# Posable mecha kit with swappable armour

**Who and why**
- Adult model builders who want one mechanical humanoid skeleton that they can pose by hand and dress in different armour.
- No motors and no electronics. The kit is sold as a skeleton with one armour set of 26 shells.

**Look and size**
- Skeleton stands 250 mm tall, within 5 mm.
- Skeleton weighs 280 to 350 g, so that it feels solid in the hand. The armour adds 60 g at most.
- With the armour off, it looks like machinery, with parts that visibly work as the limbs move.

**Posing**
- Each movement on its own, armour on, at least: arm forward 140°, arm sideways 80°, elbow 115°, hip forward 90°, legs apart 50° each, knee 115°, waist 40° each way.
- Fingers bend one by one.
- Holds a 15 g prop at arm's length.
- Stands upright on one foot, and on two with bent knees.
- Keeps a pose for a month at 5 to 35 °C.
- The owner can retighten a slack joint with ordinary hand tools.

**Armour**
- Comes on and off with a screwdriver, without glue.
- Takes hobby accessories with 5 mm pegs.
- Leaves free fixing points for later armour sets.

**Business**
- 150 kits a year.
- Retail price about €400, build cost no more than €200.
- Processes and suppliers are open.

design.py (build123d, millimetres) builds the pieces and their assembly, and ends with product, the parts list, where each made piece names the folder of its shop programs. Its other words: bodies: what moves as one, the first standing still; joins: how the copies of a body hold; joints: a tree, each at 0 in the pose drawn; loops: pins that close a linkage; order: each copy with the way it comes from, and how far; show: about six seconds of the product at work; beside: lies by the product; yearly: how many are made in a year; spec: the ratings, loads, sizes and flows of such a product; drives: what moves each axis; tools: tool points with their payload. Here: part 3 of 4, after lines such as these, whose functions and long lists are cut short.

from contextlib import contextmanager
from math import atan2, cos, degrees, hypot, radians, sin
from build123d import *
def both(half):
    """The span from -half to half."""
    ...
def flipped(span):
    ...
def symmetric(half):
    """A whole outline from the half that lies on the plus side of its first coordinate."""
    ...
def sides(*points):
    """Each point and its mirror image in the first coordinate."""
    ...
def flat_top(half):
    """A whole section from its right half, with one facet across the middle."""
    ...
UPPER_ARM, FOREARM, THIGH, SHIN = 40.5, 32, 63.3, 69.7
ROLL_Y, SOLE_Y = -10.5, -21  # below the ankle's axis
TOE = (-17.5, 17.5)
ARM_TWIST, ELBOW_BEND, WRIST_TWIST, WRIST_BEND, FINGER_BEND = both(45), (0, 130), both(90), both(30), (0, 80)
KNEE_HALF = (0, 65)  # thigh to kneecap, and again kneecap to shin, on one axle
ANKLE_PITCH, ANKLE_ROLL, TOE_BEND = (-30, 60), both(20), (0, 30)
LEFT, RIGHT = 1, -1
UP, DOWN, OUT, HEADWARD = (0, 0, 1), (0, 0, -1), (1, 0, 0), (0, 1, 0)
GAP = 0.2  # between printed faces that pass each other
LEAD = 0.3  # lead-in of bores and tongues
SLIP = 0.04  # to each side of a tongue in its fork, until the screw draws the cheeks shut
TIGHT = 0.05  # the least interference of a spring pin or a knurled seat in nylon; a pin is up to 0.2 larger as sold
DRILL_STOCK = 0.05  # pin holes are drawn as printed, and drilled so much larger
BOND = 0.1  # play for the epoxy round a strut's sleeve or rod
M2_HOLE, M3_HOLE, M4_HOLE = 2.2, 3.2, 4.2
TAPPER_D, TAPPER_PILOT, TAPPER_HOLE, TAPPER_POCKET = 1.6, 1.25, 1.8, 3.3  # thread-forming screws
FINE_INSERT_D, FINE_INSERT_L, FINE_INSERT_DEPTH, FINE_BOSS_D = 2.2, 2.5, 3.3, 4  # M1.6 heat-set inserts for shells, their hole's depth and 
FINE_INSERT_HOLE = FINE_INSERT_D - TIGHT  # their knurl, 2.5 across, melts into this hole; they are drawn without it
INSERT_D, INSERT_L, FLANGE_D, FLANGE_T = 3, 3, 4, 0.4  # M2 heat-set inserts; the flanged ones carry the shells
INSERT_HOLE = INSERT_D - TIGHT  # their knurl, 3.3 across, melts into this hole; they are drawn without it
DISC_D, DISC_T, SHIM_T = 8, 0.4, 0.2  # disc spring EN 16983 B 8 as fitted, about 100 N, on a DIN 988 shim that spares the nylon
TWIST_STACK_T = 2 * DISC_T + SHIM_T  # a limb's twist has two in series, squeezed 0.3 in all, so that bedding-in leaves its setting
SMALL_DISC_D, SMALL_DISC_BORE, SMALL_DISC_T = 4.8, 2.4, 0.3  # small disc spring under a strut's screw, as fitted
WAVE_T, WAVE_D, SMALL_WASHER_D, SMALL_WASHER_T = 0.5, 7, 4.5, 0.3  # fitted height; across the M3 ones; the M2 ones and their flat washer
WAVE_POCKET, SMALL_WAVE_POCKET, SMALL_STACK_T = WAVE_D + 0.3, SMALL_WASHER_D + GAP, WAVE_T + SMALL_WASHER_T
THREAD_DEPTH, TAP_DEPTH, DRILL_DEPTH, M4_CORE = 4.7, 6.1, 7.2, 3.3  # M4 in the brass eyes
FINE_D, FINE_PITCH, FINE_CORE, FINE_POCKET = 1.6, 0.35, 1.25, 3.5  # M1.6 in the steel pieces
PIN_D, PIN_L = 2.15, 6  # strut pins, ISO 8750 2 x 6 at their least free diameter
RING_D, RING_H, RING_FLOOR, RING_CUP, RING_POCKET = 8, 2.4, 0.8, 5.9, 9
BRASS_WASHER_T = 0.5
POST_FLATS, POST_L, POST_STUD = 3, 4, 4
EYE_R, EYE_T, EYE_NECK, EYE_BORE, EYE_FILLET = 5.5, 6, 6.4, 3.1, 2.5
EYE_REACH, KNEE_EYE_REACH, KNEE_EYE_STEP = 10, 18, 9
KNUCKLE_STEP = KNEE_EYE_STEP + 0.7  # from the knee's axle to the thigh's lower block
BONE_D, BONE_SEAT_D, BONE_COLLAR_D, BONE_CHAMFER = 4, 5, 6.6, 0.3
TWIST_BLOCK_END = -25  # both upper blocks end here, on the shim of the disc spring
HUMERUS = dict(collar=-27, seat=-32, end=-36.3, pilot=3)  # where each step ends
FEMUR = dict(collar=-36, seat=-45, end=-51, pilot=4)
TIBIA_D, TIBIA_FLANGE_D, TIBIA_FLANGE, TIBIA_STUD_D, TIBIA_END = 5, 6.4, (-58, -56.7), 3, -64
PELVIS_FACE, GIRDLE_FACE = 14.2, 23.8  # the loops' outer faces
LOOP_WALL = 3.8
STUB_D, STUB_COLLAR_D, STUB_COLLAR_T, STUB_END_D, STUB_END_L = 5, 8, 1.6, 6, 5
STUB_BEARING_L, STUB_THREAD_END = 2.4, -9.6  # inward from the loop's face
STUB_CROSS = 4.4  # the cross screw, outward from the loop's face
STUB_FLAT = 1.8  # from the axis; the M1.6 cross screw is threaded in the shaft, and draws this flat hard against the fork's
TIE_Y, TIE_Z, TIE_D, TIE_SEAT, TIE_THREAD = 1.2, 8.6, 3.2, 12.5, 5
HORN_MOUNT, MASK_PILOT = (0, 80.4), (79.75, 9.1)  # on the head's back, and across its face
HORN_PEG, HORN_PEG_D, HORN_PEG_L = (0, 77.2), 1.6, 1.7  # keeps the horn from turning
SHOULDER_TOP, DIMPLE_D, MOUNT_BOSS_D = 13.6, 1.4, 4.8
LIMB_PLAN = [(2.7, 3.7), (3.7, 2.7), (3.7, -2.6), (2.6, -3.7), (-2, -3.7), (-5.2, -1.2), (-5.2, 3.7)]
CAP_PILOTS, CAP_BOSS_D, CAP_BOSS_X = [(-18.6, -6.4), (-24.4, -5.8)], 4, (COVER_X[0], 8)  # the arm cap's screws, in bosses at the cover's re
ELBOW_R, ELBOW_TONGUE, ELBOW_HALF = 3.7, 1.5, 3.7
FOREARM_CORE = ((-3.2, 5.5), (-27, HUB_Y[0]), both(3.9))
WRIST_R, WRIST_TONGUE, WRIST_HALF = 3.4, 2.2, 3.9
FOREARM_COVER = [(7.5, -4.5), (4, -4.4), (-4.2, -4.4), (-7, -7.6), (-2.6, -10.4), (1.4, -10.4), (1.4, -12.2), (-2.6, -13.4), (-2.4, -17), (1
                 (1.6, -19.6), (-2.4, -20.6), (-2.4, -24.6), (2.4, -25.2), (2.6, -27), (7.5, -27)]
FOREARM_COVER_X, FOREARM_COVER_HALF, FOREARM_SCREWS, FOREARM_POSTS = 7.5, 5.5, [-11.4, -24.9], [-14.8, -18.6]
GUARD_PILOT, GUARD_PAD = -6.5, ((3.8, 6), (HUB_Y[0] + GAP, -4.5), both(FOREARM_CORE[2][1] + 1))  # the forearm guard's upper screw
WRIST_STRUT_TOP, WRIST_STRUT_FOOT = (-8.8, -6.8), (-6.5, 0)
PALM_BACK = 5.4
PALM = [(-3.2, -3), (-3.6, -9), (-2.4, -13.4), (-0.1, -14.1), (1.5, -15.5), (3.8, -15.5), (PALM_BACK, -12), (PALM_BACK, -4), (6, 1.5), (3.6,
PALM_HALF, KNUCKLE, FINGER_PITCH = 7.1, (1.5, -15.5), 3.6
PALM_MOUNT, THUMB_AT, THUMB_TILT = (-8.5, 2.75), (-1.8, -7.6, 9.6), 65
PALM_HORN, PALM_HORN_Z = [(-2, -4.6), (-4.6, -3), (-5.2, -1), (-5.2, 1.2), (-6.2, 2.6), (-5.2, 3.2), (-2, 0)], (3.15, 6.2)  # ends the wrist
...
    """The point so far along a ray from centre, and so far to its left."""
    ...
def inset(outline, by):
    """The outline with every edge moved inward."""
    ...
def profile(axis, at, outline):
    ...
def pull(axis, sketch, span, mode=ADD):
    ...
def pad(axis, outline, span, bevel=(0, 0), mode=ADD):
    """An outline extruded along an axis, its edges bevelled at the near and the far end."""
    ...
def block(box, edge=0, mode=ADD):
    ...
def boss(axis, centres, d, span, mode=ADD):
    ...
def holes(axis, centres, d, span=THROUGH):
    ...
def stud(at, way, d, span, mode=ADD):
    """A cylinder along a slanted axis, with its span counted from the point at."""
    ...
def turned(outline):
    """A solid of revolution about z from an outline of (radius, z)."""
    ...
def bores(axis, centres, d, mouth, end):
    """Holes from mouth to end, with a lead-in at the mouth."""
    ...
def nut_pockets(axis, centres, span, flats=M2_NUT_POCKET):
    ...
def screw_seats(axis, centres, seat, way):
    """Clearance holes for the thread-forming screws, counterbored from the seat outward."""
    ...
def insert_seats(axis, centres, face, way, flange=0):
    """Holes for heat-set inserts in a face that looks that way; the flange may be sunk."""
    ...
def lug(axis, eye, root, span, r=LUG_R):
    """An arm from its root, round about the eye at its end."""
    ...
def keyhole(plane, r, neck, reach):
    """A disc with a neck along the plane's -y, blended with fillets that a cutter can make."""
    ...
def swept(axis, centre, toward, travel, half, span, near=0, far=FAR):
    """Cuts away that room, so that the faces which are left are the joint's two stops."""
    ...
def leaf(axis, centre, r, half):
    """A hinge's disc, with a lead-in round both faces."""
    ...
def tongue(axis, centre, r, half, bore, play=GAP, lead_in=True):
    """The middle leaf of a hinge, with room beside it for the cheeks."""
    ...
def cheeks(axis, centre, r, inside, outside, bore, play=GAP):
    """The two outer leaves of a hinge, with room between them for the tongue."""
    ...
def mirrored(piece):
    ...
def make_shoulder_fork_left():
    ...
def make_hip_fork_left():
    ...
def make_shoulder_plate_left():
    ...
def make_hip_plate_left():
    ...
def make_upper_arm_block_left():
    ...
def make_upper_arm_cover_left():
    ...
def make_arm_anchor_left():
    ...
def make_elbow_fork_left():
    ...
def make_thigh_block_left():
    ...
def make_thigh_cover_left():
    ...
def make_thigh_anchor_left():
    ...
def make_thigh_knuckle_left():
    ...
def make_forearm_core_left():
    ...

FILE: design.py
def make_forearm_cover():
    side, half = FOREARM_CORE[0][1], FOREARM_CORE[2][1] + 0.1
    with BuildPart() as cover:
        pad("z", FOREARM_COVER, both(FOREARM_COVER_HALF), (0.45, 0.45))
        block(((-FAR, side), THROUGH, both(half)), mode=CUT)
        block(GUARD_PAD)
        holes("x", [(GUARD_PILOT, 0)], FINE_INSERT_HOLE, (0, FAR))
        holes("x", [(y, 0) for y in FOREARM_SCREWS], TAPPER_HOLE)
        holes("x", [(y, 0) for y in FOREARM_POSTS], 1.6)
    return cover.part


def finger_places():
    return [(1.5 - k) * FINGER_PITCH for k in range(4)]


def make_palm_left():
    room = 2 * (FINGER_R + FINGER_PLAY)
    with BuildPart() as thumb_root:
        pad("z", THUMB_ROOT, both(FINGER_HALF))
        cheeks("z", ORIGIN, FINGER_R, FINGER_TONGUE + FINGER_PLAY, FINGER_HALF, FINGER_PIN_D - TIGHT - DRILL_STOCK, FINGER_PLAY)
    with BuildPart() as palm:
        pad("z", PALM, both(PALM_HALF))
        pad("x", [(v, u) for u, v in symmetric([(WRIST_HALF + 1, 3), (WRIST_HALF + 1, -2.2), (PALM_HALF, -4.4), (PALM_HALF, -FAR)])], THROUGH, mode=KEEP)
        for span in (PALM_HORN_Z, flipped(PALM_HORN_Z)):
            pad("z", PALM_HORN, span)
        for span in ((WRIST_TONGUE, FAR), (-FAR, -WRIST_TONGUE)):
            swept("z", ORIGIN, 90, WRIST_BEND, WRIST_R - GAP, span)
        swept("z", ORIGIN, 90, WRIST_BEND, 6, both(WRIST_TONGUE), near=WRIST_R + 0.1)
        tongue("z", ORIGIN, WRIST_R, WRIST_TONGUE, M2_HOLE)
        lug("z", WRIST_STRUT_FOOT, (-2, -1), both(LUG_HALF), LUG_R - GAP)
        holes("z", [WRIST_STRUT_FOOT], PIN_D + GAP)
        boss("z", [KNUCKLE], 2 * FINGER_R, both(PALM_HALF))
        for z in finger_places():
            holes("z", [KNUCKLE], room, (z - FINGER_TONGUE - FINGER_PLAY, z + FINGER_TONGUE + FINGER_PLAY))
        for z in (-FINGER_PITCH, 0, FINGER_PITCH):
            block(((4.2, FAR), (-FAR, -11), (z - 0.3, z + 0.3)), mode=CUT)
        holes("z", [KNUCKLE], FINGER_PIN_D - TIGHT - DRILL_STOCK)
        add(Pos(THUMB_AT) * Rot(-THUMB_TILT, 0, 0) * thumb_root.part)
        holes("x", [(PALM_MOUNT[0], z) for z in both(PALM_MOUNT[1])], FINE_INSERT_HOLE, (PALM_BACK - FINE_INSERT_DEPTH, FAR))  # the hand guard's screws
    return palm.part


def finger_body(outline):
    pad("z", outline, both(FINGER_HALF))
    pad("y", [(v, u) for u, v in [(-3, -FINGER_HALF), (1.9, -FINGER_HALF), (2.6, -1), (2.6, 1), (1.9, FINGER_HALF), (-3, FINGER_HALF)]], THROUGH, mode=KEEP)
    tongue("z", ORIGIN, FINGER_R, FINGER_TONGUE, FINGER_PIN_D - TIGHT - DRILL_STOCK, FINGER_PLAY, lead_in=False)


def make_finger_link():
    with BuildPart() as link:
        finger_body(FINGER_LINK)
        cheeks("z", (0, -FINGER_L), FINGER_R, FINGER_TONGUE + FINGER_PLAY, FINGER_HALF, FINGER_PIN_D - TIGHT - DRILL_STOCK, FINGER_PLAY)
    return link.part


def make_fingertip():
    with BuildPart() as tip:
        finger_body(FINGERTIP)
    return tip.part


# ================================================================ knee and shin
def make_kneecap_left():
    """Lies between the knee plates. Its ring stops the thigh's knuckle on one side and the shin's eye on the other, and a wedge closes it behind."""
    with BuildPart() as cap:
        block((both(KNEE_INSIDE - GAP), *KNEE_WEDGE))
        swept("x", ORIGIN, 0, flipped(KNEE_HALF), GAP - LIMB_PLAN[-1][0], THROUGH, near=KNUCKLE_STEP - GAP)
        swept("x", ORIGIN, 180, KNEE_HALF, EYE_NECK / 2, THROUGH, near=KNEE_EYE_STEP - GAP)
        boss("x", [ORIGIN], 2 * KNEE_RING_R, both(KNEE_INSIDE - GAP))
        pad("x", KNEECAP, both(KNEE_INSIDE), (0.5, 0.5))
        block((THROUGH, (7.6, FAR), (3.4, FAR)), mode=CUT)
        block((THROUGH, (-FAR, -7.6), (3.4, FAR)), mode=CUT)
        holes("x", [ORIGIN], 2 * (EYE_R + GAP))
        swept("x", ORIGIN, 0, flipped(KNEE_HALF), EYE_NECK / 2, (-0.1, FAR))
        swept("x", ORIGIN, 180, KNEE_HALF, EYE_NECK / 2, (-FAR, 0.1))
        swept("x", ORIGIN, 180, KNEE_HALF, EYE_NECK / 2 + 0.6, (-FAR, 0.1), far=EYE_R)
        holes("x", [(0, KNEE_SCREW_Z)], M2_HOLE)
        for at, way in KNEE_PILOTS:
            stud(at, way, KNEE_BOSS_D, (-FINE_INSERT_L, 0))
        for at, way in KNEE_PILOTS:
            stud(at, way, KNEE_BOSS_D + 1.4, (0, 3), CUT)
            stud(at, way, FINE_INSERT_HOLE, (-FINE_INSERT_DEPTH, 0), CUT)
    return cap.part


def make_knee_plate():
    with BuildPart() as plate:
        pad("x", KNEE_ARM, KNEE_ARM_X, (0.3, 0.6))
        block(((0, KNEE_INSIDE), (0, 7.9), THROUGH), mode=CUT)
        block(KNEE_RIB, 0.6)
        mirror(about=Plane.XZ)
        pad("x", KNEE_PLATE, (KNEE_INSIDE, KNEE_HALF_WIDTH), (0, 0.5))
        holes("x", [ORIGIN], M3_HOLE)
        holes("x", sides(KNEE_PIN), PIN_D - TIGHT - DRILL_STOCK)
        holes("x", [(0, KNEE_SCREW_Z)], M2_HOLE)
        nut_pockets("x", [(0, KNEE_SCREW_Z)], (KNEE_SCREW_SEAT, FAR))
    return plate.part


def make_shin_frame_left():
    """Clamped between the knee eye and the tibia's flange."""
    with BuildPart() as shin:
        block(SHIN_TOP, 0.7)
        block(SHIN_MIDDLE, 0.7)
        block(SHIN_BOTTOM, 0.7)
        for span in (SHIN_TAB[0], flipped(SHIN_TAB[0])):
            block((span, *SHIN_TAB[1:]))
        block(SHIN_WINDOW, mode=CUT)
        lug("x", CALF_TOP, (CALF_TOP[0], -4), both(LUG_HALF))
        lug("x", SHIN_STRUT_FOOT, (SHIN_STRUT_FOOT[0], 3), both(LUG_HALF))
        holes("x", [CALF_TOP, SHIN_STRUT_FOOT], PIN_D + GAP)
        block((both(EYE_T / 2 + 0.1), (-KNEE_EYE_REACH, 0), both(EYE_NECK / 2 + 0.1)), mode=CUT)
        bores("y", [ORIGIN], TIBIA_D + 0.1, TIBIA_FLANGE[1], 0)
        holes("x", SHIN_COVER_SCREWS, TAPPER_PILOT, (-0.3, FAR))
        holes("x", SHIN_MOUNTS, INSERT_D + GAP, (SHIN_COVER_X[1] - INSERT_L - 0.4, FAR))
        holes("x", [SHIN_TAB_SCREW], TAPPER_HOLE)
    return shin.part


def make_shin_cover_left():
    with BuildPart() as cover:
        pad("x", SHIN_COVER, SHIN_COVER_X, (0, 0.4))
        boss("x", SHIN_MOUNTS, MOUNT_BOSS_D, SHIN_COVER_X)
        holes("x", SHIN_MOUNTS, INSERT_HOLE)
        screw_seats("x", SHIN_COVER_SCREWS, SHIN_COVER_SEAT, 1)
    return cover.part


# ================================================================ ankle and foot
def make_ankle_fork_left():
    top = ANKLE_FORK[0][0]
    with BuildPart() as fork:
        pad("x", ANKLE_FORK, both(ELBOW_HALF), (0.4, 0.4))
        cheeks("x", ORIGIN, ANKLE_R, ELBOW_TONGUE + SLIP, ELBOW_HALF, M3_HOLE)
        swept("x", ORIGIN, 0, (ANKLE_ROOF[1], 360 + ANKLE_ROOF[0]), 0, both(ELBOW_TONGUE + SLIP))
        bores("y", [ORIGIN], TIBIA_STUD_D + BOND, top, SHIN + TIBIA_END - GAP)
        pad("z", ANKLE_WINDOW, (ANKLE_WINDOW_FLOOR, FAR), mode=CUT)
        holes("x", [(SHIN + SHIN_TAB_SCREW[0], SHIN_TAB_SCREW[1])], TAPPER_PILOT)
    return fork.part


def make_ankle_block():
    """Pitches in the fork, carries the calf strut's foot, and is the barrel on which the foot rolls."""
    front, rear = ANKLE_ROOF[1] - ANKLE_PITCH[0], ANKLE_ROOF[0] - ANKLE_PITCH[1]
    with BuildPart() as ankle:
        pad("x", ANKLE_BODY, both(ANKLE_BODY_HALF), (0.9, 0.9))
        swept("z", (0, ROLL_Y), 270, ANKLE_ROLL, 9, THROUGH, near=ROLL_R)
        pad("x", [ORIGIN, polar(ORIGIN, 5.8, front), (-4.2, 7), (-6, 7), (-6, -3.6), (-3, -5.4), polar(ORIGIN, 5.4, rear)], both(ELBOW_TONGUE))
        leaf("x", ORIGIN, ANKLE_R, ELBOW_TONGUE)
        lug("x", CALF_FOOT, (-0.6, 0), both(LUG_HALF), LUG_R - GAP)
        holes("x", [ORIGIN], M3_HOLE)
        holes("x", [CALF_FOOT], PIN_D + GAP)
        holes("x", [ANKLE_PILOT], FINE_INSERT_HOLE)
        groove = [ANKLE_PILOT[0] + y for y in both(ANKLE_KEY[0] / 2 + 0.1)]
        for span in ((ANKLE_KEY_X, FAR), (-FAR, -ANKLE_KEY_X)):
            block((span, groove, (ANKLE_PILOT[1] - ANKLE_KEY[1] / 2 - GAP, FAR)), mode=CUT)
        holes("z", [(0, ROLL_Y)], M2_HOLE)
        holes("z", [(0, ROLL_Y)], SMALL_WAVE_POCKET, (-FAR, ROLL_SEAT + SMALL_STACK_T))
    return ankle.part


def make_foot_frame():
    """Steel, as the figure stands on it: the roll screw slides in its rear lug, and draws the ankle block against its front lug."""
    with BuildPart() as frame:
        block(FOOT_BEAM)
        holes("y", [(FOOT_BEAM[2][1], x) for x in FOOT_BEAM[0]], 2 * FOOT_FILLET)
        for box in (FOOT_REAR_LUG, FOOT_FRONT_LUG):
            block(box)
        block((THROUGH, (-FAR, TOE_STEP[0]), (TOE_STEP[1], FAR)), mode=CUT)
        holes("z", [(0, ROLL_Y)], M2_HOLE)
        holes("z", [(0, ROLL_Y)], ROLL_JOURNAL_D, FOOT_REAR_LUG[2])
        holes("x", [INSTEP_SCREW], TAPPER_HOLE)
        holes("y", HEEL_SCREWS, FINE_D)
    return frame.part


def make_heel():
    with BuildPart() as heel:
        pad("x", HEEL, both(HEEL_HALF), (0.5, 0.5))
        block((both(FOOT_BEAM[0][1] + 0.1), (FOOT_BEAM[1][0], 0), (FOOT_BEAM[2][0] - 0.1, FAR)), mode=CUT)
        holes("z", [(0, ROLL_Y)], KEY_HOLE_D)  # for the roll screw's key
        holes("y", HEEL_SCREWS, TAPPER_HOLE)
        holes("y", HEEL_SCREWS, FINE_POCKET, (-FAR, HEEL_SEAT))
    return heel.part


def foot_screw(centre, seat, way):
    """The half on the plus side takes the screw's head, the other its thread."""
    if way > 0:
        screw_seats("x", [centre], seat, 1)
    else:
        holes("x", [centre], TAPPER_PILOT)


def instep_half(way):
    span = lambda a, b: sorted((way * a, way * b))
    with BuildPart() as instep:
        pad("x", INSTEP, span(FOOT_SEAM, FOOT_HALF))
        pad("z", symmetric([(0, 0), (2.8, 0), (3.4, -9), (FOOT_HALF, -13), (FOOT_HALF, -FAR), (0, -FAR)]), THROUGH, mode=KEEP)
        boss("x", [TOE], 2 * TOE_R, span(TOE_TONGUE, FOOT_HALF))
        holes("x", [TOE], 2 * (TOE_R + GAP), both(TOE_TONGUE))
        block((FOOT_FRONT_LUG[0], (FOOT_FRONT_LUG[1][0] - 0.1, 0), (0, FOOT_FRONT_LUG[2][1] + 0.1)), mode=CUT)
        nut_pockets("z", [(0, ROLL_Y)], (FOOT_FRONT_LUG[2][1], FAR))
        holes("x", [TOE], M2_HOLE)
        if way > 0:
            holes("x", [TOE], SMALL_WAVE_POCKET, span(TOE_PIVOT_SEAT, FAR))
        else:
            nut_pockets("x", [TOE], span(TOE_NUT_SEAT, FAR))
        foot_screw(INSTEP_SCREW, INSTEP_SEAT, way)
    return instep.part


def toe_half(way):
    with BuildPart() as toe:
        pad("x", TOE_HALF, sorted((way * FOOT_SEAM, way * (FOOT_HALF - GAP))), (0.7, 0) if way < 0 else (0, 0.7))
        holes("x", [ORIGIN], 2 * (TOE_R + GAP))
        pad("x", inset(TOE_BLADE, -0.1), both(TOE_TONGUE), mode=CUT)
        foot_screw(TOE_SCREW, TOE_SEAT, way)
    return toe.part


def make_instep_head_half():
    return instep_half(1)


def make_instep_thread_half():
    return instep_half(-1)


def make_toe_head_half():
    return toe_half(1)


def make_toe_thread_half():
    return toe_half(-1)


def make_toe_blade():
    with BuildPart() as blade:
        pad("x", TOE_BLADE, both(TOE_TONGUE))
        boss("x", [ORIGIN], 2 * TOE_R, both(TOE_TONGUE))
        holes("x", [ORIGIN], M2_HOLE)
        holes("x", [TOE_SCREW], TAPPER_HOLE)
    return blade.part


# ================================================================ struts
def side_block(span, top):
    block((SIDE_WIDTH, span, (SIDE_BACK, top)), 0.5)
    block(((SIDE_EAR, 0), (span[0] + 0.5, span[1] - 1), (SIDE_BACK + 1, 0.5)), 0.5)


def make_side_strut_head_left():
    """Its cheek lies in front of the fork's lug, and the rods pass behind it."""
    with BuildPart() as head:
        side_block(SIDE_HEAD, SIDE_CHEEK[1])
        lug("z", ORIGIN, (0, SIDE_HEAD[1] - 1), SIDE_CHEEK, LUG_R + 0.3)
        holes("z", [ORIGIN], TAPPER_HOLE)
        bores("y", SIDE_PAIR, THIN_SLEEVE + BOND, SIDE_HEAD[0], SIDE_SOCKET)
        holes("y", SIDE_PAIR, SLEEVE_BORE + 0.3)
    return head.part


def make_side_strut_gland_left():
    with BuildPart() as gland:
        side_block((0, GLAND_L), 2.4)
        bores("y", SIDE_PAIR, THIN_SLEEVE + BOND, GLAND_L, 0)
    return gland.part


def make_side_strut_foot_left():
    with BuildPart() as foot:
        block((SIDE_WIDTH, SIDE_FOOT, (SIDE_BACK + 0.5, SIDE_CHEEK[1])), 0.5)
        pad("z", [(SIDE_EAR, 5.8), (SIDE_EAR, 3), (-3.8, 2), (-3.8, -2.2), (-3, -3), (1.6, -3), (SIDE_WIDTH[1], -1.6), (SIDE_WIDTH[1], 5.8)], SIDE_CHEEK, (0, 0.4))
        holes("z", [ORIGIN], TAPPER_HOLE)
        bores("y", SIDE_PAIR, ROD_D + BOND, SIDE_FOOT[1], SIDE_FOOT[0])
    return foot.part


def forked_end(sizes):
    """A strut's end that straddles a lug."""
    across, along, (floor, mouth) = sizes["across"], sizes["along"], sizes["socket"]
    with BuildPart() as end:
        block((both(across), (-mouth, -1), both(along)), 0.6)
        if sizes.get("mount"):
            block((both(across), (-mouth, STRUT_COLLAR[1] - mouth), both(along + STRUT_COLLAR[0])), 0.6)
        lug("z", ORIGIN, (0, -2), both(PIN_L / 2), LUG_R + 0.1)
        block((THROUGH, (-sizes["slot"], FAR), both(LUG_HALF + 0.15)), mode=CUT)
        holes("z", [ORIGIN], PIN_D - TIGHT - DRILL_STOCK)
        bores("y", sizes["bores"], sizes["d"] + BOND, -mouth, -floor)
        if sizes.get("mount"):
            insert_seats("x", [(STRUT_MOUNT_Y, 0)], across, 1)
    return end.part


def link_end(sizes):
    """A strut's end whose tongue lies between the knee plates."""
    floor, mouth = sizes["socket"]
    with BuildPart() as end:
        block((both(sizes["across"]), (-mouth, 0.7 - floor), both(sizes["along"])), 0.6)
        lug("z", ORIGIN, (0, -floor), both(LINK_TONGUE), min(LUG_R, sizes["across"]))
        holes("z", [ORIGIN], PIN_D + GAP)
        bores("y", SINGLE, sizes["d"] + BOND, -mouth, -floor)
    return end.part


def gland(sizes):
    """The block round a sleeve's mouth."""
    with BuildPart() as collar:
        block((both(sizes["across"]), (0, GLAND_L), both(sizes["along"])), 0.6)
        bores("y", sizes["bores"], sizes["d"] + BOND, GLAND_L, 0)
    return collar.part


def make_calf_strut_head():
    return forked_end(CALF_HEAD)


def make_calf_strut_gland():
    return gland(CALF_HEAD)


def make_calf_strut_foot():
    return forked_end(CALF_EYE)


def make_wrist_strut_head():
    return forked_end(WRIST_HEAD)


def make_wrist_strut_gland():
    return gland(WRIST_HEAD)


def make_wrist_strut_foot():
    return forked_end(WRIST_EYE)

def make_thigh_strut_head():
    return forked_end(THIGH_HEAD)


def make_thigh_strut_link():
    return link_end(THIGH_LINK)


def make_shin_strut_link():
    return link_end(SHIN_LINK)


def make_shin_strut_foot():
    return forked_end(SHIN_EYE)


def make_knee_strut_gland():
    return gland(THIGH_HEAD)


def sleeve(d, length):
    with BuildPart() as tube:
        with BuildSketch():
            Circle(d / 2)
            Circle(SLEEVE_BORE / 2, mode=CUT)
        extrude(amount=length)
    return tube.part


def rod(d, length, edge):
    with BuildPart() as pin:
        Cylinder(d / 2, length, align=(Align.CENTER, Align.CENTER, Align.MIN))
        chamfer(pin.edges().filter_by(GeomType.CIRCLE), edge)
    return pin.part


def make_long_sleeve():
    return sleeve(THIN_SLEEVE, LONG_SLEEVE_L)


def make_short_sleeve():
    return sleeve(THIN_SLEEVE, SHORT_SLEEVE_L)


def make_knee_sleeve():
    return sleeve(THICK_SLEEVE, KNEE_SLEEVE_L)


def make_strut_rod():
    return rod(ROD_D, ROD_L, GAP)


def make_calf_rod():
    return rod(ROD_D, CALF_ROD_L, GAP)


def make_wrist_rod():
    return rod(ROD_D, WRIST_ROD_L, GAP)


# ================================================================ turned and milled pieces
def shaft_outline(steps):
    """The outline of a shaft from steps of (diameter, from z, to z), chamfered at both ends."""
    points = [point for d, start, end in steps for point in ((d / 2, start), (d / 2, end))]
    (r0, z0), (r1, z1) = points[0], points[-1]
    return [(0, z0), (r0 - BONE_CHAMFER, z0), (r0, z0 + BONE_CHAMFER), *dict.fromkeys(points[1:-1]), (r1, z1 - BONE_CHAMFER), (r1 - BONE_CHAMFER, z1), (0, z1)]


def bone_steps(bone):
    """Along z, which is the limb's y. The top is M4 and is locked in the eye."""
    return [(bone["pilot"], bone["end"], bone["seat"]), (BONE_SEAT_D, bone["seat"], bone["collar"]),
            (BONE_COLLAR_D, bone["collar"], TWIST_BLOCK_END - TWIST_STACK_T), (BONE_D, TWIST_BLOCK_END - TWIST_STACK_T, THREAD_DEPTH - EYE_REACH)]


TIBIA_STEPS = [(TIBIA_STUD_D, TIBIA_END, TIBIA_FLANGE[0]), (TIBIA_FLANGE_D, *TIBIA_FLANGE), (TIBIA_D, TIBIA_FLANGE[1], -KNEE_EYE_REACH - 2),
               (BONE_D, -KNEE_EYE_REACH - 2, THREAD_DEPTH - KNEE_EYE_REACH)]
STUB_STEPS = [(BONE_D, STUB_THREAD_END, -STUB_BEARING_L), (STUB_D, -STUB_BEARING_L, 0), (STUB_COLLAR_D, 0, STUB_COLLAR_T),
              (STUB_END_D, STUB_COLLAR_T, STUB_COLLAR_T + STUB_END_L)]
TIE_L = 2 * (PELVIS_FACE - LOOP_WALL)
DRIVER_SLOT = (0.8, 1.2)  # width and depth, in the lower end of each bone


def bone(steps):
    with BuildPart() as shaft:
        add(turned(shaft_outline(steps)))
        block((THROUGH, both(DRIVER_SLOT[0] / 2), (-FAR, steps[0][1] + DRIVER_SLOT[1])), mode=CUT)
    return shaft.part


def make_humerus():
    return bone(bone_steps(HUMERUS))


def make_femur():
    return bone(bone_steps(FEMUR))


def make_tibia():
    return bone(TIBIA_STEPS)


def make_stub_shaft():
    with BuildPart() as stub:
        add(turned(shaft_outline(STUB_STEPS)))
        block(((STUB_FLAT, FAR), THROUGH, (STUB_COLLAR_T, FAR)), mode=CUT)
        holes("x", [(0, STUB_CROSS)], FINE_D)
    return stub.part


def make_pelvis_tie():
    with BuildPart() as tie:
        add(rod(TIE_D, TIE_L, GAP))
        for span in ((0, TIE_THREAD), (TIE_L - TIE_THREAD, TIE_L)):
            holes("z", [ORIGIN], 2, span)
        holes("z", [ORIGIN], 1.6)
    return tie.part


def make_pivot_ring():
    with BuildPart() as ring:
        add(rod(RING_D, RING_H, GAP))
        holes("z", [ORIGIN], M3_HOLE)
        holes("z", [ORIGIN], RING_CUP, (RING_FLOOR, RING_H))
    return ring.part


def brass_eye(reach, lead_in=0):
    blank = extrude(keyhole(Plane.XY.offset(-EYE_T / 2), EYE_R, EYE_NECK, reach), amount=EYE_T)
    if lead_in:
        rims = blank.edges().filter_by(Plane.XY)
        chamfer(rims - rims.group_by(Axis.Y)[0], lead_in)
    holes("z", [ORIGIN], EYE_BORE)
    holes("y", [ORIGIN], BONE_D, (-reach, TAP_DEPTH - reach))
    holes("y", [ORIGIN], M4_CORE, (-reach, DRILL_DEPTH - reach))


def make_pivot_eye():
    with BuildPart() as eye:
        brass_eye(EYE_REACH, LEAD)
    return eye.part


def make_knee_eye():
    with BuildPart() as eye:
        brass_eye(KNEE_EYE_REACH)
        block((THROUGH, (-KNEE_EYE_STEP, FAR), (0, FAR)), mode=CUT)
    return eye.part


# ================================================================ bought parts
def screw(d, length, head, height, recess="cross", point=0):
    """Pan head with a cross recess, or button head with a hexagon socket; point: the cone of a thread-forming screw."""
    rim, flat = (0.42 * height, 0.3 * head) if recess == "cross" else (0.15 * height, 0.2 * head)
    tip = (0.15, point) if point else (0.38 * d, 0.12 * d)
    with BuildPart() as part:
        with BuildSketch(Plane.XZ):
            with BuildLine():
                Polyline((flat, height), (0, height), (0, -length), (tip[0], -length), (d / 2, tip[1] - length), (d / 2, 0), (head / 2, 0), (head / 2, rim))
                RadiusArc((head / 2, rim), (flat, height), -0.45 * head)
            make_face()
        revolve(axis=Axis.Z)
        with BuildSketch(Plane.XY.offset(height)):
            if recess == "cross":
                Rectangle(0.52 * head, 0.13 * head)
                Rectangle(0.13 * head, 0.52 * head)
            else:
                RegularPolygon(0.32 * d, 6, major_radius=False)
        extrude(amount=-0.6 * height, mode=CUT)
    return part.part


def make_roll_screw():
    with BuildPart() as part:
        add(turned([(0, -22), (0.76, -22), (1, -21.76), (1, 0), (1.9, 0), (1.9, 1.8), (1.7, 2), (0, 2)]))
        with BuildSketch(Plane.XY.offset(2)):
            RegularPolygon(0.75, 6, major_radius=False)
        extrude(amount=-1.1, mode=CUT)
    return part.part


def hexagon(flats, height):
    add(rod(1.18 * flats, height, 0.08 * flats))
    with BuildSketch() as sketch:
        RegularPolygon(flats / 2, 6, major_radius=False)
    extrude(sketch.sketch, amount=height, mode=KEEP)


def lock_nut(d, flats, body, height):
    with BuildPart() as nut:
        hexagon(flats, body)
        add(turned([(0, body), (0.47 * flats, body), (0.47 * flats, height - 0.07 * flats), (0.4 * flats, height), (0, height)]))
        holes("z", [ORIGIN], d)
    return nut.part


def make_dome_nut():
    with BuildPart() as nut:
        hexagon(4, 1.6)
        boss("z", [ORIGIN], 3.8, (1.6, 2.1))
        with Locations((0, 0, 2.1)):
            Sphere(1.9, arc_size1=0, align=(Align.CENTER, Align.CENTER, Align.MIN))
        holes("z", [ORIGIN], 2, (0, 2.8))
    return nut.part


def washer(bore, d, thickness):
    with BuildPart() as ring:
        boss("z", [ORIGIN], d, (0, thickness))
        holes("z", [ORIGIN], bore)
    return ring.part


def insert(flanged):
    with BuildPart() as bush:
        boss("z", [ORIGIN], INSERT_D, (-INSERT_L, 0))
        if flanged:
            boss("z", [ORIGIN], FLANGE_D, (0, FLANGE_T))
        holes("z", [ORIGIN], 2)
    return bush.part


def make_shell_post():
    with BuildPart() as post:
        hexagon(POST_FLATS, POST_L)
        boss("z", [ORIGIN], 2, (-POST_STUD, 0))
        holes("z", [ORIGIN], 2, (1, POST_L))
    return post.part


def make_shim():
    return washer(BONE_D + 0.1, DISC_D, SHIM_T)


def make_disc_spring():
    return washer(M4_HOLE, DISC_D, DISC_T)  # drawn flat


def make_stub_nut():
    return lock_nut(4, 7, 3.2, 5)


def make_short_screw():
    return screw(2, 6, 4, 1.6)


def make_shell_mount():
    return insert(flanged=True)


def make_brass_washer():
    return washer(M3_HOLE, 7, BRASS_WASHER_T)


def make_pivot_screw():
    return screw(3, 20, 5.6, 2.4)


def make_pivot_nut():
    return lock_nut(3, 5.5, 2.4, 4)


def make_waist_screw():
    return screw(4, 8, 7.6, 2.2, "hexagon")


def make_frame_screw():
    return screw(TAPPER_D, 8, 3, 1.33, point=1.28)


def make_cover_screw():
    return screw(TAPPER_D, 5, 3, 1.33, point=1.28)


def make_knee_screw():
    return screw(3, 16, 5.7, 1.65, "hexagon")


def make_insert():
    return insert(flanged=False)


def make_fine_insert():
    with BuildPart() as bush:
        boss("z", [ORIGIN], FINE_INSERT_D, (-FINE_INSERT_L, 0))
        holes("z", [ORIGIN], FINE_D)
    return bush.part


def make_small_disc_spring():
    return washer(SMALL_DISC_BORE, SMALL_DISC_D, SMALL_DISC_T)  # drawn flat


def make_nod_screw():
    return screw(2, 14, 4, 1.6)


def make_small_nut():
    return lock_nut(2, 4, 1.9, 2.8)


def make_neck_screw():
    return screw(2, 16, 4, 1.6)


def make_fine_screw():
    return screw(FINE_D, 4, 3.2, 1.3)


def make_cross_screw():
    return screw(FINE_D, 8, 3.2, 1.3)


def make_bright_screw():
    return screw(TAPPER_D, 5, 3, 1.33, point=1.28)


def make_elbow_screw():
    return screw(3, 14, 5.7, 1.65, "hexagon")


def make_bright_nut():
    return lock_nut(3, 5.5, 2.4, 4)


def make_toe_screw():
    return screw(2, 10, 4, 1.6)


def make_girdle_screw():
    return screw(2, 16, 4, 1.6)


def make_kneecap_screw():
    return screw(2, 10, 4, 1.6)


def make_plain_nut():
    with BuildPart() as nut:
        hexagon(4, 1.6)
        holes("z", [ORIGIN], 2)
    return nut.part


def make_wave_washer():
    return washer(M3_HOLE, WAVE_D, WAVE_T)  # drawn flat


def make_small_wave_washer():
    return washer(M2_HOLE, SMALL_WASHER_D, WAVE_T)  # drawn flat


def make_small_washer():
    return washer(M2_HOLE, SMALL_WASHER_D, SMALL_WASHER_T)


def make_strut_pin():
    return rod(PIN_D, PIN_L, 0.2)


def make_wrist_screw():
    return screw(2, 12, 4, 1.6)


def make_strut_screw():
    return screw(TAPPER_D, 6, 3, 1.33, point=1.28)


def make_forearm_screw():
    return screw(2, 20, 4, 1.6)


def make_finger_pin():
    return rod(FINGER_PIN_D, FINGER_PIN_L, 0.1)


def make_knuckle_pin():
    return rod(FINGER_PIN_D, KNUCKLE_PIN_L, 0.1)


# ================================================================ shells
def is_half(points):
    return points[0][0] == 0


def bowed_line(a, b, bow):
    return SagittaArc(a, b, bow) if bow else Line(a, b)


def plan(outline, span=(0, FAR), mode=ADD):
    """An outline with bowed edges, extruded upward; a half outline is mirrored."""
    with BuildSketch(Plane.XY.offset(span[0])) as sketch:
        with BuildLine():
            for a, b in zip(outline, outline[1:] + outline[:1]):
                bowed_line(a[:2], b[:2], sum(a[2:]))
        make_face()
        if is_half(outline):
            mirror(about=Plane.YZ)
    pull("z", sketch.sketch, span, mode)


def hull(rows, bow=0.04, sunk=0, ruled=True):
    """A body lofted through its rows, each facet bowed outward by that part of its width. sunk: so far under the outer skin."""
    with BuildPart() as body:
        for y, points in rows:
            points = [(-x, z) for x, z in points[:0:-1]] + points if is_half(points) else points
            skirt = [(points[-1][0], -3 * SHELL_WALL), (points[0][0], -3 * SHELL_WALL)]
            corners = inset(points + skirt, sunk)
            with BuildSketch(Plane.XZ.offset(-y)):
                with BuildLine():
                    for k, (a, b) in enumerate(zip(corners, corners[1:] + corners[:1])):
                        bowed_line(a, b, bow * hypot(b[0] - a[0], b[1] - a[1]) * (k < len(points) - 1))
                make_face()
        loft(ruled=ruled)
    return body.part


def region(outline, *bodies):
    """What the bodies have in common over an outline."""
    with BuildPart() as part:
        plan(outline)
        for body in bodies:
            add(body, mode=KEEP)
    return part.part


def relief(outline, skin):
    """Cuts the surface down to a lower skin within an outline."""
    with BuildPart() as layer:
        plan(outline)
        add(skin, mode=CUT)
    add(layer.part, mode=CUT)


def tray_room(outline, *skins):
    """Hollows a plate from below, and leaves a rim round it."""
    corners = [point[:2] for point in outline]
    add(region(inset(symmetric(corners) if is_half(outline) else corners, SHELL_WALL), *skins), mode=CUT)


def trim_to_floor():
    block((THROUGH, THROUGH, (-FAR, 0)), mode=CUT)


def port(at, way=UP):
    """A 5 mm socket for accessories."""
    stud(at, way, PORT_D, (-5, 3), CUT)


def port_ring(at, way):
    stud(at, way, PORT_RING, (-3, 0))


def seat_planes(fixing):
    """A shell's seats, in its own coordinates."""
    return [Plane(fixing["place"].inverse() * Plane(at, z_dir=way).location) for at, way in fixing["seats"]]


def posts(fixing, skin=None):
    """A post from each seat out to the skin, counterbored down to its floor and bored for its screw."""
    r, floor = fixing["bore"] / 2, fixing.get("floor", POST_FLOOR)
    post = turned([(0, 0), (r + GAP, 0), (r + POST_WALL, POST_FLOOR - 0.4), (r + POST_WALL, POST_REACH), (0, POST_REACH)])
    for seat in seat_planes(fixing) if skin else []:
        with BuildPart(mode=Mode.PRIVATE) as within:
            add(seat.location * post)
            add(skin, mode=KEEP)
        add(within.part)
    for seat in seat_planes(fixing):
        stud(seat.origin, seat.z_dir, fixing["bore"], (floor, POST_REACH), CUT)
        stud(seat.origin, seat.z_dir, fixing["hole"], (-1, floor), CUT)


def make_helmet():
    with BuildPart() as helmet:
        add(hull(HELMET, 0.07, ruled=False))
        add(region(HELMET_VISOR, hull(HELMET, 0.07, -0.5, ruled=False)))
        add(hull(HELMET_CREST, ruled=False))
        add(hull(HELMET_BROW, 0))
        add(hull([(HELMET[0][0] - 3.5, HELMET[0][1])] + [(y - 1.2 * (y > 5), points) for y, points in HELMET[1:-1]] + [(-10, HELMET[-1][1])], 0.07, SHELL_WALL), mode=CUT)
        plan(HELMET_FACE, mode=CUT)
        cheek = hull(HELMET_CHEEK, 0)
        add([cheek, mirrored(cheek)])
        pad("x", HELMET_JAW, THROUGH, mode=CUT)
        trim_to_floor()
        for at, way in zip(*map(sides, HELMET_HOLE)):
            stud(at, way, M2_HOLE, (-3, 3), CUT)
        skin = hull(HELMET, 0.07, 0.5, ruled=False)
        with BuildPart(mode=Mode.PRIVATE) as keel:
            add(WORN["Helmet"]["place"].inverse() * extrude(profile("x", -1, HELMET_KEEL), amount=2, dir=OUT, mode=Mode.PRIVATE))
            add(skin, mode=KEEP)
        add(keel.part)
        posts(WORN["Helmet"], skin)
    return helmet.part


def make_face_mask():
    x, y, z = MASK_HOLE
    with BuildPart() as mask:
        add(hull(MASK, 0.07))
        for rib in MASK_RIBS:
            block(rib, 0.4)
        boss("z", sides(MASK_STUD), 1.6, (1, 5.3))
        add(hull([(MASK[0][0] - 1.4, MASK[0][1]), *MASK[1:-1], (MASK[-1][0] + 1, MASK[-1][1])], 0.07, 1.1), mode=CUT)
        plan(MASK_OPENING, mode=CUT)
        trim_to_floor()
        block(MASK_NOTCH, mode=CUT)
        for side in (LEFT, RIGHT):
            block((sorted((side * (x - POST_FLOOR), side * x)), (y - 1.6, y + 1.6), (0, z + 1.6)))
            holes("x", [(y, z)], TAPPER_POCKET, sorted((side * x, side * FAR)))  # a spot face for the screw's head
        holes("x", [(y, z)], TAPPER_HOLE)
    return mask.part


def make_horn():
    with BuildPart() as horn:
        pad("z", symmetric(HORN), (0, HORN_T), (0, 0.35))
        block(HORN_RIB, 0.4)
        posts(WORN["Horn"])
        holes("z", [(0, HORN_HOLE[1] + HORN_PEG[1] - HORN_MOUNT[1])], HORN_PEG_D + GAP, (0, HORN_PEG_L - FLANGE_T + 0.1))
    return horn.part


def make_back_shell():
    with BuildPart() as shell:
        add(region(BACK_WING, hull(BACK_WING_ROOF, 0)))
        with BuildPart(mode=Mode.PRIVATE) as pod:
            plan(BACK_POD)
            pad("x", BACK_POD_SIDE, THROUGH, mode=KEEP)
        add(pod.part)
        plan(inset(BACK_POD, 1.1), mode=CUT)
        mirror(about=Plane.YZ)
        add(region(BACK_SHELL_PLAN, hull(BACK_SHELL)))
        tray_room(BACK_SHELL_PLAN, hull(BACK_SHELL, sunk=SHELL_WALL + GAP))
        holes("z", [BACK_SHELL_PORT], PORT_D + 1)
        posts(WORN["Back shell"], hull(BACK_SHELL, sunk=0.5))
    return shell.part


def make_breastplate():
    seat = Plane(seat_planes(WORN["Breastplate"])[0].origin, OUT, (0, -sin(radians(BREAST_SLANT)), cos(radians(BREAST_SLANT))))
    with BuildPart() as arm:
        loft([profile("x", x, side) for x, side in BREAST_ARM], ruled=True)
        with BuildSketch(seat.offset(POST_FLOOR)):
            Rectangle(BREAST_TAB[0], BREAST_TAB[1] - 2)
        extrude(amount=3, mode=CUT)
        with BuildSketch(seat):
            Rectangle(*BREAST_TAB)
        extrude(amount=POST_FLOOR)
        with BuildSketch(seat):
            Rectangle(2 * BREAST_TAB[0], 2 * BREAST_TAB[1])
        extrude(amount=-3, mode=CUT)
        with BuildSketch(seat):
            with Locations((BREAST_SLOT / 2, 0)):
                SlotCenterToCenter(BREAST_SLOT, M2_HOLE)
        extrude(amount=POST_FLOOR, mode=CUT)
        plan(BREAST_ARM_PLAN, mode=KEEP)
    with BuildPart() as plate:
        add(region(BREAST_PLAN, hull(BREAST)))
        for k, step in enumerate(BREAST_STEPS):
            relief(step, hull(BREAST, sunk=BREAST_STEP * (k + 1)))
        plan(BREAST_BOSS, (10, BREAST_PORT[2]))
        add([arm.part, mirrored(arm.part)])
        tray_room(BREAST_PLAN, hull(BREAST, sunk=SHELL_WALL + len(BREAST_STEPS) * BREAST_STEP - 0.3))
        block((both(8), (0, FAR), (0, 8)), mode=CUT)
        port(BREAST_PORT)
    return plate.part


def make_crotch_guard():
    with BuildPart() as guard:
        loft([profile("z", 0, symmetric(CROTCH_FOOT)), profile("z", CROTCH_H, symmetric(CROTCH_TOP))], ruled=True)
        pad("z", CROTCH_RIB, (CROTCH_H - 1, CROTCH_H + 0.5))
        posts(WORN["Crotch guard"])
    return guard.part


def make_front_skirt():
    with BuildPart() as skirt:
        add(region(FRONT_SKIRT_PLAN, hull(FRONT_SKIRT, 0.02), hull(FRONT_SKIRT_TONGUE, 0)))
        pad("x", FRONT_SKIRT_NOTCH, THROUGH, mode=CUT)
        plan(FRONT_SKIRT_BOSS, (3, FRONT_SKIRT_PORT[2]))
        tray_room(FRONT_SKIRT_PLAN, hull(FRONT_SKIRT, 0.02, SHELL_WALL), hull(FRONT_SKIRT_TONGUE, 0, SHELL_WALL + 0.8))
        port(FRONT_SKIRT_PORT)
        posts(WORN["Front skirt"], hull(FRONT_SKIRT, 0.02, 0.5))
    return skirt.part


def make_rear_skirt():
    with BuildPart() as skirt:
        add(region(REAR_SKIRT_PLAN, hull(REAR_SKIRT, 0)))
        add(region(REAR_SKIRT_PANEL, hull(REAR_SKIRT, 0, -0.7)))
        plan(REAR_SKIRT_BOSS, (3, REAR_SKIRT_PORT[2]))
        tray_room(REAR_SKIRT_PLAN, hull(REAR_SKIRT, 0, SHELL_WALL))
        holes("z", [REAR_SKIRT_PORT[:2]], PORT_D + 1)
        posts(WORN["Rear skirt"], hull(REAR_SKIRT, 0, 0.5))
    return skirt.part


def make_shoulder_hood():
    nose_room = [HOOD[-1], (HOOD_NOSE[-1][0] - 4, flat_top([(1.6, 12), (3.2, 8), (4, 0)]))]
    with BuildPart() as lip:
        add(hull(HOOD, sunk=-0.5, ruled=False))
        pad("x", HOOD_LIP, THROUGH, mode=KEEP)
    with BuildPart() as hood:
        add(hull(HOOD, ruled=False))
        add(hull(HOOD_NOSE))
        add(lip.part)
        for at, way in zip(*map(sides, HOOD_PORT)):
            port_ring(at, way)
        add(hull(HOOD, sunk=SHELL_WALL + GAP, ruled=False), mode=CUT)
        add(hull(nose_room, sunk=SHELL_WALL + GAP), mode=CUT)
        for outline in (HOOD_OPENING, HOOD_CHIN):
            pad("x", outline, THROUGH, mode=CUT)
        trim_to_floor()
        for at, way in zip(*map(sides, HOOD_PORT)):
            port(at, way)
        posts(WORN["Shoulder hood"], hull(HOOD, sunk=0.5, ruled=False))
    return hood.part


def make_arm_cap_left():
    with BuildPart() as cap:
        add(region(CAP_PLAN, hull(CAP, 0.06)))
        add(region(CAP_PANEL, hull(CAP, 0.06, -0.5)))
        add(hull(CAP, 0.06, SHELL_WALL), mode=CUT)
        posts(WORN["Arm cap"], region(CAP_PLAN, hull(CAP, 0.06, 0.5)))
        for seat in seat_planes(WORN["Arm cap"]):
            stud(seat.origin, seat.z_dir, CAP_BOSS_D + GAP, (-3, 0), CUT)
    return cap.part


def make_forearm_guard_left():
    skin = lambda sunk: hull(VAMBRACE, 0.07, sunk, ruled=False)
    with BuildPart() as guard:
        add(region(VAMBRACE_PLAN, skin(0)))
        relief(VAMBRACE_CUFF, skin(0.6))
        port_ring(*VAMBRACE_PORT)
        add(skin(SHELL_WALL + 0.4), mode=CUT)
        plan(VAMBRACE_SLOT, (5, FAR), CUT)
        port(*VAMBRACE_PORT)
        posts(WORN["Forearm guard"], skin(0.8))
    return guard.part


def make_hand_guard():
    with BuildPart() as guard:
        add(region(HAND_PLATE, hull(HAND_PLATE_ROWS, 0)))
        posts(WORN["Hand guard"])
    return guard.part

def make_hip_guard_left():
    with BuildPart() as guard:
        add(region(TASSET_PLAN, hull(TASSET, 0.02)))
        plan(TASSET_BOSS, (8.5, TASSET_PORT[2]))
        room = hull(TASSET, 0.02, SHELL_WALL + GAP)
        tray_room(TASSET_PLAN, room)
        with BuildPart(mode=Mode.PRIVATE) as opening:
            for box in TASSET_OPENINGS:
                block(box)
            add(room, mode=KEEP)
        add(opening.part, mode=CUT)
        port(TASSET_PORT)
        stud(*TASSET_DIMPLE, DIMPLE_D, (-2, 2), CUT)
        posts(WORN["Hip guard"], hull(TASSET, 0.02, 0.5))
    return guard.part


def make_thigh_guard_left():
    skin = lambda sunk: hull(CUISSE, 0.05, sunk, ruled=False)
    with BuildPart() as guard:
        add(region(CUISSE_PLAN, skin(0)))
        relief(CUISSE_PANELS, skin(0.5))
        port_ring(*CUISSE_PORT)
        add(skin(SHELL_WALL + 0.4), mode=CUT)
        port(*CUISSE_PORT)
        stud(CUISSE_DIMPLE, UP, 1, (-0.6, 3), CUT)
        posts(WORN["Thigh guard"], skin(0.9))
    return guard.part


def make_knee_guard():
    with BuildPart() as guard:
        add(hull(KNEE_GUARD, 0.03))
        horn = hull(KNEE_HORN, 0, ruled=False)
        add([horn, mirrored(horn)])
        with BuildSketch(Plane(KNEE_PORT[0], (1, 0, 0), KNEE_PORT[1])) as seat:
            with BuildLine():
                for a, b in zip(KNEE_BOSS, KNEE_BOSS[1:] + KNEE_BOSS[:1]):
                    bowed_line(a[:2], b[:2], sum(a[2:]))
            make_face()
            mirror(about=Plane.YZ)
        extrude(seat.sketch, amount=5, dir=-Vector(KNEE_PORT[1]))
        add(hull([*KNEE_GUARD[:3], (KNEE_GUARD[3][0] + 1, KNEE_GUARD[3][1])], 0.03, SHELL_WALL + GAP), mode=CUT)
        trim_to_floor()
        posts(WORN["Knee guard"], hull(KNEE_GUARD[:4], 0.03, 0.5))
        port(*KNEE_PORT)
        for at, way in zip(*map(sides, KNEE_DIMPLE)):
            stud(at, way, DIMPLE_D, (-2.5, 2), CUT)
    return guard.part


def make_shin_guard():
    with BuildPart() as guard:
        add(region(GREAVE_PLAN, hull(GREAVE, ruled=False)))
        for at, way in zip(*map(sides, GREAVE_PORT)):
            port_ring(at, way)
        add(hull(GREAVE, sunk=SHELL_WALL, ruled=False), mode=CUT)
        for at, way in zip(*map(sides, GREAVE_PORT)):
            port(at, way)
        posts(WORN["Shin guard"], hull(GREAVE, sunk=0.5, ruled=False))
    return guard.part


def make_ankle_guard():
    with BuildPart() as guard:
        block(ANKLET_END, 0.7)
        mirror(about=Plane.YZ)
        plan(ANKLET)
        pad("x", ANKLET_SIDE, THROUGH, mode=KEEP)
        pad("y", [(z, x) for x, z in symmetric(ANKLET_FRONT)], THROUGH, mode=KEEP)
        plan(ANKLET_ROOM, (0, 6), CUT)
        key = [[middle + end for end in both(size / 2)] for middle, size in zip(ANKLET_HOLE, ANKLE_KEY[::-1])]
        for span in ((ANKLE_KEY_X, 7), (-7, -ANKLE_KEY_X)):
            block((span, *key))
        holes("x", [ANKLET_HOLE], TAPPER_HOLE)
    return guard.part


# ================================================================ the right side's own pieces
def make_hip_plate_right():
    return mirrored(make_hip_plate_left())


def make_shoulder_plate_right():
    return mirrored(make_shoulder_plate_left())


def make_hip_fork_right():
    return mirrored(make_hip_fork_left())


def make_thigh_block_right():
    return mirrored(make_thigh_block_left())


def make_thigh_anchor_right():
    return mirrored(make_thigh_anchor_left())


def make_thigh_knuckle_right():
    return mirrored(make_thigh_knuckle_left())


def make_thigh_cover_right():
    return mirrored(make_thigh_cover_left())


def make_kneecap_right():
    return mirrored(make_kneecap_left())


def make_shin_frame_right():
    return mirrored(make_shin_frame_left())


def make_shin_cover_right():
    return mirrored(make_shin_cover_left())


def make_ankle_fork_right():
    return mirrored(make_ankle_fork_left())


def make_side_strut_head_right():
    return mirrored(make_side_strut_head_left())


def make_side_strut_gland_right():
    return mirrored(make_side_strut_gland_left())


def make_side_strut_foot_right():
    return mirrored(make_side_strut_foot_left())


def make_shoulder_fork_right():
    return mirrored(make_shoulder_fork_left())


def make_upper_arm_block_right():
    return mirrored(make_upper_arm_block_left())


def make_arm_anchor_right():
    return mirrored(make_arm_anchor_left())


def make_elbow_fork_right():
    return mirrored(make_elbow_fork_left())


def make_upper_arm_cover_right():
    return mirrored(make_upper_arm_cover_left())


def make_forearm_core_right():
    return mirrored(make_forearm_core_left())


def make_palm_right():
    return mirrored(make_palm_left())


def make_arm_cap_right():
    return mirrored(make_arm_cap_left())


def make_forearm_guard_right():
    return mirrored(make_forearm_guard_left())


def make_hip_guard_right():
    return mirrored(make_hip_guard_left())


def make_thigh_guard_right():
    return mirrored(make_thigh_guard_left())


# ================================================================ putting it together
places, bodies, joints, loops, joins, order, grips = {}, {}, [], [], [], [], []
benches, as_it_lies = [order], {}
WAYS = {"+x": (1, 0, 0), "-x": (-1, 0, 0), "+y": (0, 1, 0), "-y": (0, -1, 0), "+z": (0, 0, 1), "-z": (0, 0, -1)}
SIDE_NAME = {LEFT: "left", RIGHT: "right"}
HERE, ALONG_Y = Location(), PLANES["y"].location


def listed(vector):
    return [round(v, 12) for v in vector]


def spot(axis, centre, at):
    return PLANES[axis].from_local_coords((*centre, at))


class Link:
    """A body that moves as one. Its frame is worked out for the left side, and mirrored for the right."""

    def __init__(self, name, frame, side=LEFT, joint=None):
        self.name, self.frame, self.side, self.joint = name, frame, side, joint
        bodies.setdefault(name, [])

    def world(self, local=HERE):
        plane, s = Plane(self.frame * local), self.side
        flip = lambda v: Vector(s * v.X, v.Y, v.Z)
        return Plane(flip(plane.origin), s * flip(plane.x_dir), flip(plane.z_dir)).location

    def point(self, local):
        return listed(self.world(Pos(local)).position)

    def way(self, local):
        return listed(Vector(self.point(WAYS.get(local, local))) - Vector(self.point((0, 0, 0))))

    def on(self, side):
        """The same body, for what is fitted to one side of it."""
        return Link(self.name, self.frame, side, self.joint)

    def unmirrored(self):
        """The same body, for pieces that are fitted alike on both sides."""
        return Link(self.name, self.world(), LEFT, self.joint)

    def put(self, piece, local=HERE, way=None, travel=30, handed=False, turn_over=False, pressed_in=None):
        """Adds a copy. handed: each side has its own piece; turn_over: the right side takes the same piece, turned over."""
        if handed:
            piece = f"{piece} {SIDE_NAME[self.side]}"
        places.setdefault(piece, []).append(self.world(local) * Rot(0, 180 * (turn_over and self.side == RIGHT), 0))
        copy = f"{piece}-{len(places[piece])}"
        bodies[self.name].append(copy)
        benches[-1].append({"put": [copy], "from": self.way(way), "travel": travel} if way else {"put": [copy]})
        if pressed_in:
            joins.append([copy, pressed_in, "press"])
        return copy

    def fit(self, piece, way, centre, at, travel=8, pressed_in=None):
        """A fastener that stands on the face at that height, and comes from the way that the face looks."""
        seat = Plane(spot(way[1], centre, at), PLANES[way[1]].x_dir, WAYS[way])
        return self.put(piece, seat.location, way, travel, pressed_in=pressed_in)

    def fit_inserts(self, seats, host):
        """M1.6 inserts for a shell's screws, each at a point and the way it looks."""
        for at, way in seats:
            self.put("Fine insert", Plane(at, z_dir=way).location, tuple(Vector(way).normalized()), 8, pressed_in=host)

    def bolt(self, screw, way, centre, seat, travel=26, nut="Pivot nut", sunk=0):
        """An M3 pivot through faces that lie evenly about the middle, with a wave washer under its lock nut."""
        self.fit(screw, way, centre, seat, travel)
        self.spring_nut(nut, "-" + way[1], centre, sunk - seat)

    def spring_nut(self, nut, way, centre, at):
        self.fit("Wave washer", way, centre, at)
        self.fit(nut, way, centre, at - WAVE_T)

    def small_bolt(self, screw, axis, centre, seat, nut_seat, travel=20):
        """An M2 pivot, with a wave washer under its head."""
        self.fit("Small wave washer", "+" + axis, centre, seat)
        self.fit(screw, "+" + axis, centre, seat + WAVE_T, travel)
        self.fit("Small nut", "-" + axis, centre, nut_seat, 10)

    def small_stack(self, way, centre, head, travel):
        """Under the head of an M2 screw that turns on its seat: the wave washer, then a flat washer, for about 50 N."""
        inward = -sum(WAYS[way])
        self.fit("Small washer", way, centre, head + inward * SMALL_STACK_T, travel)
        self.fit("Small wave washer", way, centre, head + inward * WAVE_T, travel)

    def hinge(self, name, at, axis, travel, pose=0, turn=HERE, after=None):
        """The next link, which stands at the angle pose within its travel."""
        rest = self.frame * Pos(at) * turn
        link = Link(name, rest * Location((0, 0, 0), WAYS[axis], pose), self.side)
        link.at_angle = lambda angle: rest * Location((0, 0, 0), WAYS[axis], angle)
        link.travel, as_it_lies[name] = travel, pose
        link.joint = {"name": name, "type": "hinge", "on": self.name, "moves": name, "at": link.point((0, 0, 0)),
                      "axis": [self.side * v for v in link.way(axis)], "range": [end - pose for end in travel], "lifted": True}
        if after:
            link.joint["after"] = after
        joints.append(link.joint)
        return link

    def held_by(self, *pair):
        self.joint["holds_by"] = list(pair)


@contextmanager
def bench(name, link, way, travel=40):
    """What is built aside first, and then put on as one."""
    benches.append([])
    yield
    steps = benches.pop()
    benches[-1] += [{"group": name, "steps": steps}, {"put": ["@" + name], "from": link.way(way), "travel": travel}]


def strut(name, upper, top, lower, foot, axis):
    """The cylinder and the rod of a strut that spans the joint between two links; each has its pivot as its origin."""
    head, pivot = (upper.frame * Pos(top)).position, Plane(upper.frame * Plane((0, 0, 0), z_dir=WAYS[axis]).location).z_dir
    line = lambda frame: head - (frame * Pos(foot)).position
    now = line(lower.frame)
    frame = Plane(head, now.cross(pivot), pivot).location
    cylinder, piston = Link(name + " cylinder", frame, upper.side), Link(name + " rod", frame * Pos(0, -now.length, 0), upper.side)
    lines = [line(lower.at_angle(lower.travel[0] + k * (lower.travel[1] - lower.travel[0]) / 10)) for k in range(11)]
    swings = [degrees(atan2(now.cross(v).dot(pivot), now.dot(v))) for v in lines] + [0]
    strokes = [v.length - now.length for v in lines] + [0]
    turn = [upper.side * v for v in cylinder.way("+z")]
    joints.append({"name": name + " swing", "type": "hinge", "on": upper.name, "moves": cylinder.name, "at": cylinder.point((0, 0, 0)), "axis": turn,
                   "range": [round(min(swings) - 0.5, 1), round(max(swings) + 0.5, 1)]})
    joints.append({"name": name + " stroke", "type": "slide", "on": cylinder.name, "moves": piston.name, "at": cylinder.point((0, -now.length / 2, 0)),
                   "axis": cylinder.way("-y"), "range": [round(min(strokes) - 0.1, 2), round(max(strokes) + 0.1, 2)]})
    loops.append({"between": [piston.name, lower.name], "at": piston.point((0, 0, 0)), "axis": turn})
    return cylinder, piston


def fit_cylinder(link, head, bores, sleeve_piece, top, length, gland_piece, handed=False):
    tubes = [link.put(sleeve_piece, Pos(x, top - length, z) * ALONG_Y, "-y", 10) for z, x in bores]
    collar = link.put(gland_piece, Pos(0, top - length, 0), "-y", 10, handed)
    joins.extend([tube, socket, "glue"] for tube in tubes for socket in (head, collar))


def fit_rods(link, foot, bores, rod_piece, start):
    for z, x in bores:
        joins.append([link.put(rod_piece, Pos(x, start, z) * ALONG_Y, "+y", 10), foot, "glue"])


def fit_side_strut(name, fork, bone, sizes, anchor, sleeve_piece, length):
    """Fitted to the anchor now; its head is screwed to the fork once the limb is on."""
    cylinder, piston = strut(name, fork, (*sizes["strut"], 0), bone, (*anchor, 0), "+z")
    with bench(name, piston, "-x", 15):
        fit_cylinder(cylinder, cylinder.put("Side strut head", handed=True), SIDE_PAIR, sleeve_piece, SIDE_SOCKET, length, "Side strut gland", True)
        with bench(name + " rod", piston, "-y", 30):
            fit_rods(piston, piston.put("Side strut foot", handed=True), SIDE_PAIR, "Strut rod", SIDE_FOOT[0])
    fit_strut_screw(bone, anchor)


def fit_strut_screw(link, centre):
    link.fit("Small disc spring", "+z", centre, SIDE_CHEEK[1])
    link.fit("Strut screw", "+z", centre, SIDE_CHEEK[1] + SMALL_DISC_T)


def fit_pinned_strut(name, links, way, head, foot, sleeve_piece, length, gland_piece, rod_piece, held_in=(None, None)):
    """head and foot: (piece, its sizes). held_in: what an end's pin is pressed into, where that is not the end itself."""
    cylinder, piston = links
    ends, bores = [], head[1].get("bores", SINGLE)
    with bench(name, cylinder, way, 15):
        ends.append(cylinder.put(head[0], turn_over=True))
        fit_cylinder(cylinder, ends[0], bores, sleeve_piece, -head[1]["socket"][0], length, gland_piece)
        with bench(name + " rod", piston, "-y", 30):
            ends.append(piston.put(foot[0], Rot(180, 0, 0), turn_over=True))
            fit_rods(piston, ends[1], bores, rod_piece, foot[1]["socket"][0])
    for link, end, sizes, holder, y in zip(links, ends, (head[1], foot[1]), held_in, (STRUT_MOUNT_Y, -STRUT_MOUNT_Y)):
        body, plates = holder or (link, [end])
        pin = Link(body.name, link.frame, link.side).fit("Strut pin", "+z", ORIGIN, -PIN_L / 2, 12)
        joins.extend([pin, plate, "press"] for plate in plates)
        if sizes.get("mount"):
            link.fit("Insert", "+x", (y, 0), sizes["across"], pressed_in=end)


def lock_thread(screw, tapped):
    """A thread that a joint would work loose gets a drop of medium threadlocker, and can still be reset."""
    joins.append([screw, tapped, "glue"])
